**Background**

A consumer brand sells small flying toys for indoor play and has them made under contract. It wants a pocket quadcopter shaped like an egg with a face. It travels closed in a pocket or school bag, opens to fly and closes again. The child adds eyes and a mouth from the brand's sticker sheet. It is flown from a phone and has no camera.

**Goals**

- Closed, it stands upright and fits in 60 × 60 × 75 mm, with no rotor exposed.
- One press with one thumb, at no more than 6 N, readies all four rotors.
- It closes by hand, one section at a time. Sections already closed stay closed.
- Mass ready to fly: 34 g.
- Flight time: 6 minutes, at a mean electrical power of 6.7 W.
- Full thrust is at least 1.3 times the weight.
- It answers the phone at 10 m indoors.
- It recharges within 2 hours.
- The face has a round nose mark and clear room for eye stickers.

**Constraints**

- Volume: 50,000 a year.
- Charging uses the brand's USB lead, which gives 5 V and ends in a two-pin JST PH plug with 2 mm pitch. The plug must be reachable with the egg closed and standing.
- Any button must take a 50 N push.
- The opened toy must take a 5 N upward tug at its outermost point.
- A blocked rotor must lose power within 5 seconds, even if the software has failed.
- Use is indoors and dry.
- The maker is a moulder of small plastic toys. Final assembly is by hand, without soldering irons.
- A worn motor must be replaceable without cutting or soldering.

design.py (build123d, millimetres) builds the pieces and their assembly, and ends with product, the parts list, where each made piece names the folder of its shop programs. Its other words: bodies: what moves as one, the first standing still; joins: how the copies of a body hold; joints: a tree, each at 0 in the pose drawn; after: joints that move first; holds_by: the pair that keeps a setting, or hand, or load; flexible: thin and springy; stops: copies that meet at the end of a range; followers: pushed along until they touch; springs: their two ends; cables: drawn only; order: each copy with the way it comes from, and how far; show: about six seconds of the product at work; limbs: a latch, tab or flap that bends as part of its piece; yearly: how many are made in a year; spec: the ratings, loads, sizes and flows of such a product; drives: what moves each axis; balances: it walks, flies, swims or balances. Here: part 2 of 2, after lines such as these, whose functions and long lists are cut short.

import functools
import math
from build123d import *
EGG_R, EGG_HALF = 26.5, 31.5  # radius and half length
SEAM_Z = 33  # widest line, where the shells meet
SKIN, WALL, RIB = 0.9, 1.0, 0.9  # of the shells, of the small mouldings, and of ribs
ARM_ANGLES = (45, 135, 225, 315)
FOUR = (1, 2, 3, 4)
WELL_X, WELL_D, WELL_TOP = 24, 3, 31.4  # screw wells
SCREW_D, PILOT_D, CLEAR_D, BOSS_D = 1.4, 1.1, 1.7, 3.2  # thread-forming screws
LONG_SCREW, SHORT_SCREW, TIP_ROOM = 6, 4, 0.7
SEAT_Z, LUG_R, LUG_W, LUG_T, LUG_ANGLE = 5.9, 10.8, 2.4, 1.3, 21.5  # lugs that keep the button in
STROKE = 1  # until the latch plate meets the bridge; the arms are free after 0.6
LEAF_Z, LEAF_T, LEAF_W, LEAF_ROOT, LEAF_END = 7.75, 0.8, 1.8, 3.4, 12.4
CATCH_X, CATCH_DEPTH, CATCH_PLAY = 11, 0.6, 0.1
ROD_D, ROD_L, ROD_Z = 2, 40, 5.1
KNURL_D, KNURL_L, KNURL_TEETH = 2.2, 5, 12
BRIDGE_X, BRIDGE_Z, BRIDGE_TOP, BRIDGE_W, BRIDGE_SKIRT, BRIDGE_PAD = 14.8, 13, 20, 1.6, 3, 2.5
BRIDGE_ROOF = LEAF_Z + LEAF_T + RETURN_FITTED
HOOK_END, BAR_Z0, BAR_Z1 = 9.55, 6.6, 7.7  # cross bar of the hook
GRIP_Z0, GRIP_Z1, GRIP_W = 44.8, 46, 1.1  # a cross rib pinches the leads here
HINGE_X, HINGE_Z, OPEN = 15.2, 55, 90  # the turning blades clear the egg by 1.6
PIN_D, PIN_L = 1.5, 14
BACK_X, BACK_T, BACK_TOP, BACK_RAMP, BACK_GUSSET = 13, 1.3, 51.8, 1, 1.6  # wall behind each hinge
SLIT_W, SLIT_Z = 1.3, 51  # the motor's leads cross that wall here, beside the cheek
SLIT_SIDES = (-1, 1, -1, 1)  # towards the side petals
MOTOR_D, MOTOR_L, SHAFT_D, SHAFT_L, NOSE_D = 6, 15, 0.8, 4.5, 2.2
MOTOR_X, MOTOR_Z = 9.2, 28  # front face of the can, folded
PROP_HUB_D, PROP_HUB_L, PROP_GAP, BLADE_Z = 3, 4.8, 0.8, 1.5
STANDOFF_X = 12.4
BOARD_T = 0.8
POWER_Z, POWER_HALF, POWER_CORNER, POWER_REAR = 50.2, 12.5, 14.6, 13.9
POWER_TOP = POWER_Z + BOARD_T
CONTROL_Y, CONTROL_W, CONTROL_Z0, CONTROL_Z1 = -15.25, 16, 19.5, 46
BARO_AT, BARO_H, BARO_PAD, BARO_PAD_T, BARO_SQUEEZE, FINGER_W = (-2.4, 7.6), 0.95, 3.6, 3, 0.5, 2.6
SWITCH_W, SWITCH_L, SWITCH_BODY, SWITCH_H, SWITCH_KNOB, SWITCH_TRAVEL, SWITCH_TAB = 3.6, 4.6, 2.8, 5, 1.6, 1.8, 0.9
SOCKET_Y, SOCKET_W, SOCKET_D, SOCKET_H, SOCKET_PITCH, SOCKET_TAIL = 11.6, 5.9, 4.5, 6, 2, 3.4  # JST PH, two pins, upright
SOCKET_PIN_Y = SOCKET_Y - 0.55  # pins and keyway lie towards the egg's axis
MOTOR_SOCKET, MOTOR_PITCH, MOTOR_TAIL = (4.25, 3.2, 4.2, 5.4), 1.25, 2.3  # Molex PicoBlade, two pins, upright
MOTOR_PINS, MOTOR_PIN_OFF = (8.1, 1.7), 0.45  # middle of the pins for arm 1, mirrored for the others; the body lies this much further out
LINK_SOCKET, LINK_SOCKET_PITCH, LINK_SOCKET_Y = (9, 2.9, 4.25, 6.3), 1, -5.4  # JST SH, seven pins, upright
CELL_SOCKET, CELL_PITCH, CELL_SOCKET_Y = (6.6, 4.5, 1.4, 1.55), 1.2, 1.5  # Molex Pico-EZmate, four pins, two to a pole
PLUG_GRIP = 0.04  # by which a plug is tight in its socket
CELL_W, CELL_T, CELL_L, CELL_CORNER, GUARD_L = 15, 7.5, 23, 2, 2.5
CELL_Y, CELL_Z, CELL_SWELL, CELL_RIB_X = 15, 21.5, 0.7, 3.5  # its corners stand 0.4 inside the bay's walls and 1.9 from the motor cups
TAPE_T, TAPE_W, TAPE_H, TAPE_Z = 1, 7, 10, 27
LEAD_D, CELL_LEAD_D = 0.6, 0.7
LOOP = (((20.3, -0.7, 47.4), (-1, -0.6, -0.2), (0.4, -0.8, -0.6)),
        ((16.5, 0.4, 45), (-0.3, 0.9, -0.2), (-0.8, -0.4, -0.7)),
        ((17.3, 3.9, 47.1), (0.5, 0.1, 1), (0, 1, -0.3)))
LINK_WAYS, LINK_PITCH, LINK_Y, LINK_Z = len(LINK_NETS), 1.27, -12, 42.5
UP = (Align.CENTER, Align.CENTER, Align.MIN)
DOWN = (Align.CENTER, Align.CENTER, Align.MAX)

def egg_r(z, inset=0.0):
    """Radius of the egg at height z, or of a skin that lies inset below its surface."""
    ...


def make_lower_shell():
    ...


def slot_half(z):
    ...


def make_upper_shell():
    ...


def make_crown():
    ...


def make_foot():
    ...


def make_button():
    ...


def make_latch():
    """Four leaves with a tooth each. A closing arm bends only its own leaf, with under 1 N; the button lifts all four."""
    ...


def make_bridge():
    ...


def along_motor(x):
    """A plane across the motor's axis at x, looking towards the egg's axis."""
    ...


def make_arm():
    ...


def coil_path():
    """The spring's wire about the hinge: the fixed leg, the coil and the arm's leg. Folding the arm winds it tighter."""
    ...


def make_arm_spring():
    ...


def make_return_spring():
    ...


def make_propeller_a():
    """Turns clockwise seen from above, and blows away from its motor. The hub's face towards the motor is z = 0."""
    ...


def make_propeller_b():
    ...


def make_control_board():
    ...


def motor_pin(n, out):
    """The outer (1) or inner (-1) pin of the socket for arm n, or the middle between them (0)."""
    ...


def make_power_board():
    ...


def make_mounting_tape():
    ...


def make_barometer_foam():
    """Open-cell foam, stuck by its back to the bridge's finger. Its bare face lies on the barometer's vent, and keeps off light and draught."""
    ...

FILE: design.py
# Bought parts
def make_motor_can():
    with BuildPart() as can:
        Cylinder(MOTOR_D / 2, MOTOR_L, align=DOWN)
        fillet(can.edges().group_by(Axis.Z)[-1], 0.4)
        Cylinder(NOSE_D / 2, 0.5, align=UP)
        with Locations((0, 0, -MOTOR_L)):
            Cylinder(MOTOR_D / 2 - 0.5, 0.4, align=UP, mode=Mode.SUBTRACT)  # the rear cap lies inside the rim
        with PolarLocations(MOTOR_D * 0.3, 3, 90):
            Hole(0.35, 0.6)
        with Locations((0, 0, 0.5)):
            Hole(SHAFT_D / 2 + 0.03, MOTOR_L - 1.5)
    return can.part


def make_motor_shaft():
    with BuildPart() as shaft:
        with Locations((0, 0, SHAFT_L)):
            Cylinder(SHAFT_D / 2, SHAFT_L + MOTOR_L - 3, align=DOWN)
        chamfer(shaft.edges().group_by(Axis.Z)[-1], 0.1)
    return shaft.part


def dowel(d, length):
    with BuildPart() as part:
        Cylinder(d / 2, length, align=UP)
        chamfer(part.edges().filter_by(GeomType.CIRCLE), d / 10)
    return part.part


def make_hinge_pin():
    return dowel(PIN_D, PIN_L)


def make_push_rod():
    with BuildPart() as rod:
        add(dowel(ROD_D, ROD_L))
        with BuildSketch(Plane.XY.offset(1)):  # straight knurl
            with PolarLocations(KNURL_D / 2 - 0.2, KNURL_TEETH):
                RegularPolygon(0.2, 4)
        extrude(amount=KNURL_L)
    return rod.part


def tapping_screw(length):
    with BuildPart() as screw:
        with BuildSketch(Plane.XZ) as profile:
            Polygon((0, -length), (0.15, -length), (SCREW_D / 2, 1.1 - length), (SCREW_D / 2, 0), (1.35, 0), (1.35, 1.15), (0, 1.15), align=None)
            fillet(profile.vertices().group_by(Axis.Y)[-1].sort_by(Axis.X)[-1], 0.5)
        revolve(axis=Axis.Z)
        with Locations((0, 0, 1.15)):
            Box(1.5, 0.35, 0.7, align=DOWN, mode=Mode.SUBTRACT)
            Box(0.35, 1.5, 0.7, align=DOWN, mode=Mode.SUBTRACT)
    return screw.part


def make_shell_screw():
    return tapping_screw(LONG_SCREW)


def make_inner_screw():
    return tapping_screw(SHORT_SCREW)


def make_cell():
    with BuildPart() as cell:
        Box(CELL_W, CELL_T, CELL_L, align=UP)
        fillet(cell.edges().filter_by(Axis.Z), CELL_CORNER)
        fillet(cell.edges().filter_by(Plane.XY), 0.8)
    return cell.part


def make_cell_guard():
    with BuildPart() as guard:
        with Locations((0, 0, CELL_L)):
            Box(CELL_W - 2.5, CELL_T - 2, GUARD_L, align=UP)
        fillet(guard.edges().filter_by(Axis.Z), 1.5)
        fillet(guard.edges().group_by(Axis.Z)[-1], 0.5)
    return guard.part


def make_switch_body():
    with BuildPart() as body:
        Box(SWITCH_W, SWITCH_L, SWITCH_BODY, align=UP)
        with GridLocations(0, SWITCH_L + SWITCH_TAB, 1, 2):
            Box(1, SWITCH_TAB, 0.2, align=UP)
        with Locations((0, 0, SWITCH_BODY)):
            Hole(SWITCH_KNOB / 2 + 0.05, 0.6 + SWITCH_TRAVEL)
    return body.part


def make_switch_plunger():
    with BuildPart() as plunger:
        with Locations((0, 0, SWITCH_H)):
            Cylinder(SWITCH_KNOB / 2, SWITCH_H - SWITCH_BODY + 0.6, align=DOWN)
        chamfer(plunger.edges().group_by(Axis.Z)[-1], 0.15)
    return plunger.part


def make_socket():
    with BuildPart() as socket:
        Box(SOCKET_W, SOCKET_D, SOCKET_H, align=UP)
        with Locations((0, 0, SOCKET_H)):
            Box(SOCKET_W - 1.1, SOCKET_D - 1.1, SOCKET_H - 1.5, align=DOWN, mode=Mode.SUBTRACT)
        with Locations((0, -SOCKET_D / 2, SOCKET_H)):
            Box(1.2, 2, SOCKET_H - 2, align=DOWN, mode=Mode.SUBTRACT)  # keyway
        with Locations(*[(side * SOCKET_PITCH / 2, SOCKET_PIN_Y - SOCKET_Y, -SOCKET_TAIL) for side in (1, -1)]):
            Box(0.5, 0.5, SOCKET_TAIL + SOCKET_H - 1, align=UP)
    return socket.part


def plug_nose(size, key, grip=0.0):
    """What a plug puts into its socket: a block with a key of this width on its +y side."""
    width, depth, height, _ = size
    with BuildPart() as nose:
        with BuildSketch(Plane.XY.offset(height / 4)):
            Rectangle(width - 1 + grip, depth - 1 + grip)
            Rectangle(key, depth / 2, align=(Align.CENTER, Align.MIN))
        extrude(amount=height * 3 / 4)
    return nose.part


def lead_socket(size, key):
    with BuildPart() as socket:
        Box(*size[:3], align=UP)
        add(plug_nose(size, key), mode=Mode.SUBTRACT)
    return socket.part


def lead_plug(size, key):
    width, depth, height, mated = size
    with BuildPart() as plug:
        add(plug_nose(size, key, PLUG_GRIP))
        chamfer(plug.edges().group_by(Axis.Z)[0], 0.15)
        with Locations((0, 0, height)):
            Box(width - 0.2, depth - 0.2, mated - height, align=UP)
    return plug.part


def make_motor_socket():
    with BuildPart() as socket:
        add(lead_socket(MOTOR_SOCKET, MOTOR_PITCH))
        with Locations(*[(side * MOTOR_PITCH / 2, -MOTOR_PIN_OFF, 0) for side in (1, -1)]):
            Box(0.32, 0.32, MOTOR_TAIL, align=DOWN)
    return socket.part


def make_motor_plug():
    return lead_plug(MOTOR_SOCKET, MOTOR_PITCH)


def make_link_socket():
    return lead_socket(LINK_SOCKET, 2 * LINK_SOCKET_PITCH)


def make_link_plug():
    return lead_plug(LINK_SOCKET, 2 * LINK_SOCKET_PITCH)


def make_cell_socket():
    return lead_socket(CELL_SOCKET, 4 * CELL_PITCH)


def make_cell_plug():
    return lead_plug(CELL_SOCKET, 4 * CELL_PITCH)


ARMS = [Rot(0, 0, angle) for angle in ARM_ANGLES]
MOTOR_AT = along_motor(MOTOR_X).location
PROP_AT = MOTOR_AT * Pos(0, 0, PROP_GAP)
HINGE_AT = Pos(HINGE_X, 0, HINGE_Z)
FLIP = Rot(180, 0, 0)
SWITCH_AT = Pos(0, 0, POWER_Z) * FLIP
CELL_AT = Pos(0, CELL_Y + CELL_T / 2, CELL_Z)
CONTROL_AT = Plane((0, CONTROL_Y, CONTROL_Z0), x_dir=(-1, 0, 0), z_dir=(0, 1, 0)).location
TAPES_AT = [Plane((0, y - TAPE_T, TAPE_Z), x_dir=(-1, 0, 0), z_dir=(0, 1, 0)).location for y in (CELL_Y, CONTROL_Y)]
PAD_AT = CONTROL_AT * Pos(*BARO_AT, BOARD_T + BARO_H - BARO_SQUEEZE)
MOTOR_SOCKETS_AT = [Pos(*motor_pin(n, 0), POWER_TOP) * Rot(0, 0, 0 if n <= 2 else 180) * Pos(0, MOTOR_PIN_OFF, 0) for n in FOUR]
LINK_AT, CELL_PLUG_AT = Pos(0, LINK_SOCKET_Y, POWER_TOP), Pos(0, CELL_SOCKET_Y, POWER_TOP)
SCREWS_AT = [Pos(side * WELL_X, 0, WELL_TOP) * FLIP for side in (1, -1)] + [Pos(side * BRIDGE_X, 0, BRIDGE_Z + BRIDGE_PAD) for side in (1, -1)]

if __name__ == "__main__":
    arm, arm_spring, hinge_pin = make_arm(), make_arm_spring(), make_hinge_pin()
    motor_can, motor_shaft = make_motor_can(), make_motor_shaft()
    propeller_a, propeller_b = make_propeller_a(), make_propeller_b()
    shell_screw, inner_screw = make_shell_screw(), make_inner_screw()
    tape, motor_socket, motor_plug = make_mounting_tape(), make_motor_socket(), make_motor_plug()
    assembly = Compound(children=[
        Location() * make_lower_shell(),  # Lower shell-1
        Location() * make_upper_shell(),  # Upper shell-1
        Location() * make_crown(),  # Crown-1
        Location() * make_foot(),  # Ring foot-1
        Location() * make_button(),  # Button-1
        ARMS[0] * make_latch(),  # Latch plate-1
        Pos(0, 0, ROD_Z) * make_push_rod(),  # Push rod-1
        Pos(0, 0, LEAF_Z + LEAF_T) * make_return_spring(),  # Return spring-1
        Location() * make_bridge(),  # Spring bridge-1
        *[place * arm for place in ARMS],  # Arm
        *[place * HINGE_AT * arm_spring for place in ARMS],  # Arm spring
        *[place * HINGE_AT * Rot(90, 0, 0) * Pos(0, 0, -PIN_L / 2) * hinge_pin for place in ARMS],  # Hinge pin
        *[place * MOTOR_AT * motor_can for place in ARMS],  # Motor can
        *[place * MOTOR_AT * motor_shaft for place in ARMS],  # Motor shaft
        *[place * PROP_AT * propeller_a for place in ARMS[0::2]],  # Propeller A
        *[place * PROP_AT * propeller_b for place in ARMS[1::2]],  # Propeller B
        Pos(0, 0, POWER_Z) * make_power_board(),  # Power board-1
        SWITCH_AT * make_switch_body(),  # Switch body-1
        SWITCH_AT * make_switch_plunger(),  # Switch plunger-1
        Pos(0, SOCKET_Y, POWER_TOP) * make_socket(),  # Charging socket-1
        *[place * motor_socket for place in MOTOR_SOCKETS_AT],  # Motor socket
        *[place * motor_plug for place in MOTOR_SOCKETS_AT],  # Motor plug
        LINK_AT * make_link_socket(),  # Link socket-1
        LINK_AT * make_link_plug(),  # Link plug-1
        CELL_PLUG_AT * make_cell_socket(),  # Cell socket-1
        CELL_PLUG_AT * make_cell_plug(),  # Cell plug-1
        CONTROL_AT * make_control_board(),  # Control board-1
        PAD_AT * make_barometer_foam(),  # Barometer foam-1
        CELL_AT * make_cell(),  # Cell-1
        CELL_AT * make_cell_guard(),  # Cell guard-1
        *[place * tape for place in TAPES_AT],  # Mounting tape
        *[place * shell_screw for place in SCREWS_AT],  # Shell screw
        *[Pos(side * STANDOFF_X, 0, POWER_TOP) * inner_screw for side in (1, -1)],  # Inner screw
    ])


def on_arm(n, x, y, z):
    """A point or direction of arm n (1 to 4), given with the arm along +x."""
    return [round(v, 3) for v in Vector(x, y, z).rotate(Axis.Z, ARM_ANGLES[n - 1])]


def motor_lead(n, out, colour):
    """From the motor's rear cap up the arm's channel, in a slack loop under the hinge, through the slit and over to the outer (1) or inner (-1) pin of its plug."""
    side, apart = SLIT_SIDES[n - 1], out * LEAD_D / 2

    def through(body, x, y, z, u, v, w):
        return [body, on_arm(n, x, side * y, z), on_arm(n, u, side * v, w)]

    def under_skin(z, y):
        inset = WALL + LEAD_D / 2 + 0.25
        slope = (egg_r(z + 0.1, inset) - egg_r(z - 0.1, inset)) / 0.2
        return through(f"arm {n}", math.sqrt(egg_r(z, inset) ** 2 - y * y), y, z, slope, 0, 1)
    slit_y, slit_z = slot_half(SLIT_Z) - SLIT_W / 2 + apart, SLIT_Z + LEAD_D * 0.6
    plug_top = POWER_TOP + MOTOR_SOCKET[3]
    riser, plug = Vector(on_arm(n, BACK_X - 2, side * (slit_y + 0.5), plug_top)), Vector(*motor_pin(n, out), plug_top)
    bow = (riser + plug) / 2 + Vector(0, 0, (plug - riser).length / 2)
    return {"d": LEAD_D, "finish": colour + " pvc", "through": [
        through(f"arm {n}", MOTOR_X + MOTOR_L + 0.35, -1.4 * apart, MOTOR_Z + 0.5, 0.15, 0, 1),
        under_skin(SEAM_Z, -1.4 * apart), under_skin(40, -1.4 * apart), under_skin(GRIP_Z0, -apart), under_skin(GRIP_Z1, -apart),
        *[through(f"arm {n}", *(Vector(at) + Vector(pair) * apart), *heading) for at, heading, pair in LOOP],
        through("frame", BACK_X + BACK_T + 1, slit_y, slit_z, -1, 0, 0),
        through("frame", BACK_X, slit_y, slit_z, -1, 0, 0),
        through("frame", BACK_X - 2, slit_y + 0.4, slit_z + 2.2, 0, 0.1, 1),
        ["frame", list(riser), ABOVE], ["frame", list(bow), list(plug - riser)], ["frame", list(plug), BELOW]]}


def cell_lead(side, k, colour):
    """Two leads to a pole: up behind the deck, over the power board beside the charging socket, and into the plug."""
    x, z = side * (SOCKET_W / 2 + (0.7 + 1.1 * k) * CELL_LEAD_D), POWER_TOP + 0.7
    return {"d": CELL_LEAD_D, "finish": colour + " silicone", "through": [
        ["frame", [x, CELL_Y + 1.8, CELL_Z + CELL_L + GUARD_L], [0, -0.2, 1]],
        ["frame", [x, POWER_REAR - 1, z], [0, -1, 0]],
        ["frame", [x, SOCKET_Y - SOCKET_D / 2, z], [0, -1, 0]],
        ["frame", [side * (k + 0.5) * CELL_PITCH, CELL_SOCKET_Y + CELL_SOCKET[1] / 2, z + 0.2], [0, -1, 0]]]}


def link_wire(k, colour):
    """From the control board up through the deck's hatch, and in a slack bow over to the plug."""
    place, face = k - (LINK_WAYS - 1) / 2, CONTROL_Y + BOARD_T
    x, pin_x = place * LINK_PITCH, place * LINK_SOCKET_PITCH
    plug_top, bow = POWER_TOP + LINK_SOCKET[3], (LINK_SOCKET_Y - LINK_Y) / 2
    return {"d": LEAD_D, "finish": colour + " pvc", "through": [
        ["frame", [x, face, LINK_Z], [0, 1, 0]], ["frame", [x, LINK_Y, LINK_Z + LINK_Y - face], [0, 0, 1]], ["frame", [pin_x, LINK_Y, plug_top - 1], [0, 0, 1]],
        ["frame", [pin_x, LINK_Y + bow + 0.5, plug_top + bow - 0.6], [0, 1, 0]], ["frame", [pin_x, LINK_SOCKET_Y, plug_top], [0, 0, -1]]]}


def leaf_limb(n):
    """The leaf of the latch plate that arm n bends up as it clicks shut, in the plate's own axes."""
    def turned(*point):
        return [round(v, 3) for v in Vector(point).rotate(Axis.Z, ARM_ANGLES[n - 1] - ARM_ANGLES[0])]
    root, tip = turned(LEAF_ROOT, -LEAF_W, BAR_Z0), turned(LEAF_END + 0.1, LEAF_W, LEAF_Z + LEAF_T + 0.1)
    lift = math.degrees(math.atan((CATCH_DEPTH + 0.05) / (CATCH_X - LEAF_ROOT)))
    return {"name": f"leaf {n}", "of": "Latch plate-1", "box": [list(map(min, root, tip)), list(map(max, root, tip))],
            "at": on_arm(n, LEAF_ROOT, 0, LEAF_Z + LEAF_T / 2), "axis": on_arm(n, 0, -1, 0), "range": [0, round(lift, 1)]}


def arm_steps(n):
    """Pushing the coil in between the knuckles winds it, with one leg on the skin and one on the tail; its load then keeps the pin in."""
    swung = {"at": on_arm(n, HINGE_X, 0, HINGE_Z), "axis": on_arm(n, 0, -1, 0), "angle": OPEN}
    inward = on_arm(n, -1, 0, 0)
    return [{"group": f"arm {n}", "steps": [
        {"put": [f"Arm-{n}"]},
        {"put": [f"Motor can-{n}", f"Motor shaft-{n}"], "from": inward, "travel": 15},
        {"put": [PROPELLERS[n - 1]], "from": inward, "travel": 8},
        {"put": [f"Arm spring-{n}"], "from": inward, "travel": 12},
        {"put": [f"Hinge pin-{n}"], "from": on_arm(n, 0, 1, 0), "travel": 15}]},
        {"put": [f"@arm {n}"], "turn": swung, "from": [0, 0, 1], "travel": 25}]


PROPELLERS = ("Propeller A-1", "Propeller B-1", "Propeller A-2", "Propeller B-2")
CONNECTORS = [*[(f"Motor socket-{n}", f"Motor plug-{n}") for n in FOUR], ("Link socket-1", "Link plug-1"), ("Cell socket-1", "Cell plug-1")]
PURPLE = "#a02c96 plastic"
MOTOR = "coreless motor 6 x 15, shaft 0.8, 3.7 V, 17000 rpm/V, 1.2 ohm, in pairs of one CW and one CCW"
CELL = "lithium polymer pouch cell 751525, 3.7 V, 200 mAh, 25C, with protection board and thermistor cut-out, leads"
SWITCH = "detector switch with plunger, 3.6 x 4.6 x 5, surface mount, closes at 0.4 mm, 1.8 mm travel, 0.4 N"
ABOVE, BELOW = [0, 0, 1], [0, 0, -1]
FIXED_TIP, _, ARM_TIP = coil_path()

product = {
    "name": "Egg One folding toy quadcopter",
    "yearly": 50000,
    "balances": True,
    "pieces": {
        "Lower shell": {"folder": "lower_shell", "material": "ABS", "finish": PURPLE},
        "Upper shell": {"folder": "upper_shell", "material": "ABS", "finish": PURPLE},
        "Crown": {"folder": "crown", "material": "ABS", "finish": PURPLE},
        "Ring foot": {"folder": "foot", "material": "ABS", "finish": PURPLE},
        "Button": {"folder": "button", "material": "ABS", "finish": PURPLE},
        "Latch plate": {"folder": "latch", "material": "acetal (POM)", "finish": PURPLE},
        "Spring bridge": {"folder": "bridge", "material": "ABS", "finish": PURPLE},
        "Arm": {"folder": "arm", "material": "ABS", "finish": PURPLE},
        "Propeller A": {"folder": "propeller_a", "material": "PA6", "finish": PURPLE},
        "Propeller B": {"folder": "propeller_b", "material": "PA6", "finish": PURPLE},
        "Arm spring": {"folder": "arm_spring", "material": "spring steel", "finish": "steel", "flexible": True},
        "Return spring": {"folder": "return_spring", "material": "spring steel", "finish": "steel"},
        "Power board": {"folder": "power_board", "material": "FR4", "finish": "green"},
        "Control board": {"folder": "control_board", "material": "FR4", "finish": "green"},
        "Mounting tape": {"folder": "tape", "material": "foam", "finish": "white foam"},
        "Barometer foam": {"folder": "barometer_foam", "material": "foam", "finish": "black foam"},
        # A motor's hand is seen on its shaft's end, with red or white on plus. They hang shaft down, so 1 and 3, with propeller A, are the CCW version,
        # and 2 and 4 the CW one; both have one name here
        "Motor can": {"bought": MOTOR, "material": "steel, nickel plated", "finish": "nickel", "grams": 1.6},
        "Motor shaft": {"bought": MOTOR, "material": "stainless steel", "finish": "steel", "grams": 0.087},
        "Cell": {"bought": CELL, "material": "foil pouch, lithium polymer", "finish": "silver foil", "grams": 5.0},
        "Cell guard": {"bought": CELL, "material": "circuit board under polyimide tape", "finish": "yellow tape", "grams": 0.4},
        "Switch body": {"bought": SWITCH, "material": "pa6", "finish": "black plastic", "grams": 0.09},
        "Switch plunger": {"bought": SWITCH, "material": "pa6", "finish": "black plastic", "grams": 0.01},
        "Charging socket": {"bought": "JST PH socket B2B-PH-K, 2 pins, 2 A", "material": "pa6", "finish": "white plastic", "grams": 0.13},
        "Motor socket": {"bought": "Molex PicoBlade socket 53047-0210, 2 pins, 2 A", "material": "pa6", "finish": "white plastic", "grams": 0.06},
        "Motor plug": {"bought": "Molex PicoBlade plug 51021-0200, 2 pins, 2 A, crimped to the motor's leads", "material": "pa6", "finish": "white plastic", "grams": 0.04},
        "Link socket": {"bought": "JST SH socket BM07B-SRSS-TB, 7 pins, 1 A", "material": "pa6", "finish": "white plastic", "grams": 0.13},
        "Link plug": {"bought": "JST SH plug SHR-07V-S, 7 pins, 1 A, with leads", "material": "pa6", "finish": "white plastic", "grams": 0.09},
        "Cell socket": {"bought": "Molex Pico-EZmate socket 78171-0004, 4 pins, 4 A a pair", "material": "pa6", "finish": "black plastic", "grams": 0.04},
        "Cell plug": {"bought": "Molex Pico-EZmate plug 78172-0004, 4 pins, 4 A a pair, crimped to the cell's leads", "material": "pa6", "finish": "black plastic", "grams": 0.04},
        "Hinge pin": {"bought": "ISO2338 1.5x14"},
        "Push rod": {"bought": "toy axle 2 x 40, length to 0.1, knurled at one end", "material": "steel, nickel plated", "finish": "nickel", "grams": 0.99},
        "Shell screw": {"bought": "TAPPING 1.4x6"},
        "Inner screw": {"bought": "TAPPING 1.4x4"},
    },
    "bodies": {
        "frame": ["Lower shell-1"],
        "button": ["Button-1", "Latch plate-1", "Push rod-1"],
        "plunger": ["Switch plunger-1"],
        **{f"arm {n}": [f"Arm-{n}", f"Motor can-{n}"] for n in FOUR},
        **{f"propeller {n}": [f"Motor shaft-{n}", PROPELLERS[n - 1]] for n in FOUR},
    },
    "joins": [
        ["Ring foot-1", "Lower shell-1", "glue"],  # solvent cement
        ["Upper shell-1", "Lower shell-1", "snap"],
        ["Crown-1", "Upper shell-1", "snap"],
        ["Latch plate-1", "Button-1", "rests"],  # keyed by two flats and held down by the return spring with 3 N
        ["Push rod-1", "Latch plate-1", "press"],
        ["Switch body-1", "Power board-1", "solder"],
        ["Charging socket-1", "Power board-1", "solder"],
        *[[f"Mounting tape-{k}", "Lower shell-1", "glue"] for k in (1, 2)],
        ["Cell-1", "Mounting tape-1", "glue"],
        ["Control board-1", "Mounting tape-2", "glue"],
        ["Cell guard-1", "Cell-1", "glue"],  # its maker welds it to the cell's tabs and tapes it down
        *[[socket, "Power board-1", "solder"] for socket, _ in CONNECTORS],
        *[[plug, socket, "press"] for socket, plug in CONNECTORS],
        ["Barometer foam-1", "Spring bridge-1", "glue"],
        *[[f"Motor can-{n}", f"Arm-{n}", "press"] for n in FOUR],
        *[[PROPELLERS[n - 1], f"Motor shaft-{n}", "press"] for n in FOUR],
    ],
    "joints": [
        {"name": "button", "type": "slide", "on": "frame", "moves": "button", "at": [0, 0, SEAT_Z], "axis": ABOVE, "range": [0, STROKE]},
        {"name": "switch", "type": "slide", "on": "frame", "moves": "plunger", "at": [0, 0, POWER_Z - SWITCH_H], "axis": ABOVE, "range": [0, SWITCH_TRAVEL]},
        # Only opening needs the button: a closing arm clicks past its leaf. The latch holds it shut and the spring holds it open
        *[{"name": f"fold {n}", "type": "hinge", "on": "frame", "moves": f"arm {n}", "at": on_arm(n, HINGE_X, 0, HINGE_Z), "axis": on_arm(n, 0, -1, 0),
           "range": [0, OPEN], "after": {"button": STROKE}, "holds_by": ["Latch plate-1", f"Arm-{n}"]} for n in FOUR],
        *[{"name": f"rotor {n}", "type": "hinge", "on": f"arm {n}", "moves": f"propeller {n}", "at": on_arm(n, MOTOR_X, 0, MOTOR_Z), "axis": on_arm(n, -1, 0, 0),
           "after": {"button": STROKE, f"fold {n}": OPEN}} for n in FOUR],
    ],
    "stops": [
        {"joint": "button", "at": 0, "between": ["Button-1", "Lower shell-1"]},
        {"joint": "button", "at": STROKE, "between": ["Latch plate-1", "Spring bridge-1"]},
        *[{"joint": f"fold {n}", "at": OPEN, "between": [f"Arm-{n}", "Upper shell-1"]} for n in FOUR],
    ],
    "limbs": [leaf_limb(n) for n in FOUR],
    "followers": [{"joint": "switch", "between": ["Switch plunger-1", "Push rod-1"], "toward": -1}],
    "springs": [
        {"copy": "Return spring-1", "from": ["button", [0, 0, LEAF_Z + LEAF_T]], "to": ["frame", [0, 0, BRIDGE_ROOF]]},
        *[{"copy": f"Arm spring-{n}", "from": ["frame", on_arm(n, *(HINGE_AT.position + FIXED_TIP))], "to": [f"arm {n}", on_arm(n, *(HINGE_AT.position + ARM_TIP))]} for n in FOUR],
    ],
    # Direct drive. Hover: 9.5 g a rotor at 34000 rpm and 0.33 N mm. Full throttle: 13.9 g at 41100 rpm, 0.48 N mm and 0.92 A, 1.45 times the weight.
    "drives": [{"joint": f"rotor {n}", "by": [f"Motor can-{n}", f"Motor shaft-{n}"], "rated": 0.0005, "peak": 0.0017, "speed": 375000} for n in FOUR],
    # VBAT: 3.7 V from the cell (5 A steady) through two red and two black leads and socket J2 to the power board; 1.9 A in hover, 3.7 A at full throttle.
    # Charging: 5 V from the USB lead through socket J1 and a damping resistor to charger U1 of the power board, which gives VBAT 0.15 A up to 4.2 V.
    # +3V0: regulator U4 of the control board, from VBAT, 20 mA for the Bluetooth controller, motion sensor, barometer and lamp.
    # Motors 1 to 4: transistors Q1 to Q4 of the power board (5.7 A each, with freewheel diodes), through sockets J4 to J7 and two leads in each arm.
    # Each has a resettable fuse, F1 to F4, that holds 1.1 A: a blocked rotor's 2.8 A trip it in about 2 s, whatever the controller does.
    # Link of seven wires from the control board to socket J3: VBAT, ground, four gate signals and the switch.
    # The switch wakes the controller; a long press puts it to sleep, and the gate resistors then hold all four motors off.
    # The regulator, U4, stays on the cell, so it is a type that idles at 1 uA.
    "cables": [
        *[motor_lead(n, out, colour) for n in FOUR for out, colour in zip((-1, 1), ("black", "red") if n % 2 else ("blue", "white"))],
        *[cell_lead(side, k, colour) for side, colour in ((-1, "red"), (1, "black")) for k in (0, 1)],
        *[link_wire(k, colour) for k, colour in enumerate(("yellow", "yellow", "red", "green", "black", "yellow", "yellow"))],
    ],

    # Nothing is soldered in the egg. The link and the cell's leads stand up through the deck's hatch and the bay as the upper shell goes on,
    # and the power board goes down between them. All plugs then go in from above, the cell's last.
    "order": [
        {"put": ["Lower shell-1"]},
        {"put": ["Ring foot-1"], "from": BELOW, "travel": 8},
        {"put": ["Button-1"], "from": ABOVE, "travel": 35},
        {"put": ["Latch plate-1"], "from": ABOVE, "travel": 35},
        {"put": ["Push rod-1"], "from": ABOVE, "travel": 30},
        {"put": ["Return spring-1"], "from": ABOVE, "travel": 40},
        {"group": "bridge", "steps": [{"put": ["Spring bridge-1"]}, {"put": ["Barometer foam-1"], "from": [0, -1, 0], "travel": 5}]},
        {"put": ["@bridge"], "from": ABOVE, "travel": 40},
        {"put": ["Shell screw-3", "Shell screw-4"], "from": ABOVE, "travel": 30},
        {"group": "cell", "steps": [{"put": ["Cell-1", "Cell guard-1"]}, {"put": ["Mounting tape-1"], "from": [0, -1, 0], "travel": 5}]},
        {"put": ["@cell"], "path": [[0, 0.3, 0], [0, 0, 20]]},
        {"group": "control", "steps": [
            {"put": ["Control board-1"]},
            {"put": ["Mounting tape-2"], "from": [0, -1, 0], "travel": 5}]},
        {"put": ["@control"], "path": [[0, 0.3, 0], [0, 0, 20]]},
        {"put": ["Upper shell-1"], "from": ABOVE, "travel": 25},
        {"put": ["Shell screw-1", "Shell screw-2"], "from": BELOW, "travel": 25},
        {"group": "power", "steps": [
            {"put": ["Power board-1"]},
            {"put": ["Switch body-1", "Switch plunger-1"], "from": BELOW, "travel": 5},
            {"put": ["Charging socket-1", *[socket for socket, _ in CONNECTORS]], "from": ABOVE, "travel": 5}]},
        {"put": ["@power"], "from": ABOVE, "travel": 15},
        {"put": ["Inner screw-1", "Inner screw-2"], "from": ABOVE, "travel": 10},
        *[step for n in FOUR for step in arm_steps(n)],
        *[{"put": [plug], "from": ABOVE, "travel": 10} for _, plug in CONNECTORS],
        {"put": ["Crown-1"], "from": ABOVE, "travel": 15},
    ],
    "show": [
        {"move": {"button": STROKE}, "seconds": 0.4},
        {"move": {f"fold {n}": OPEN for n in FOUR}, "seconds": 0.8},
        {"move": {"button": 0}, "seconds": 0.3},
        {"light": True, "seconds": 0.3},
        {"move": {f"rotor {n}": 2880 if n % 2 else -2880 for n in FOUR}, "seconds": 3, "steady": True},
        {"move": {"button": STROKE}, "seconds": 0.2},
        {"move": {f"fold {n}": 0 for n in FOUR}, "seconds": 1},
        {"move": {"button": 0}, "seconds": 0.2},
    ],
    "spec": {"size": [2 * EGG_R, 2 * EGG_R, SEAM_Z + EGG_HALF], "grams": 34, "volts": 3.7, "watts": 6.7, "run_hours": 0.1},
}
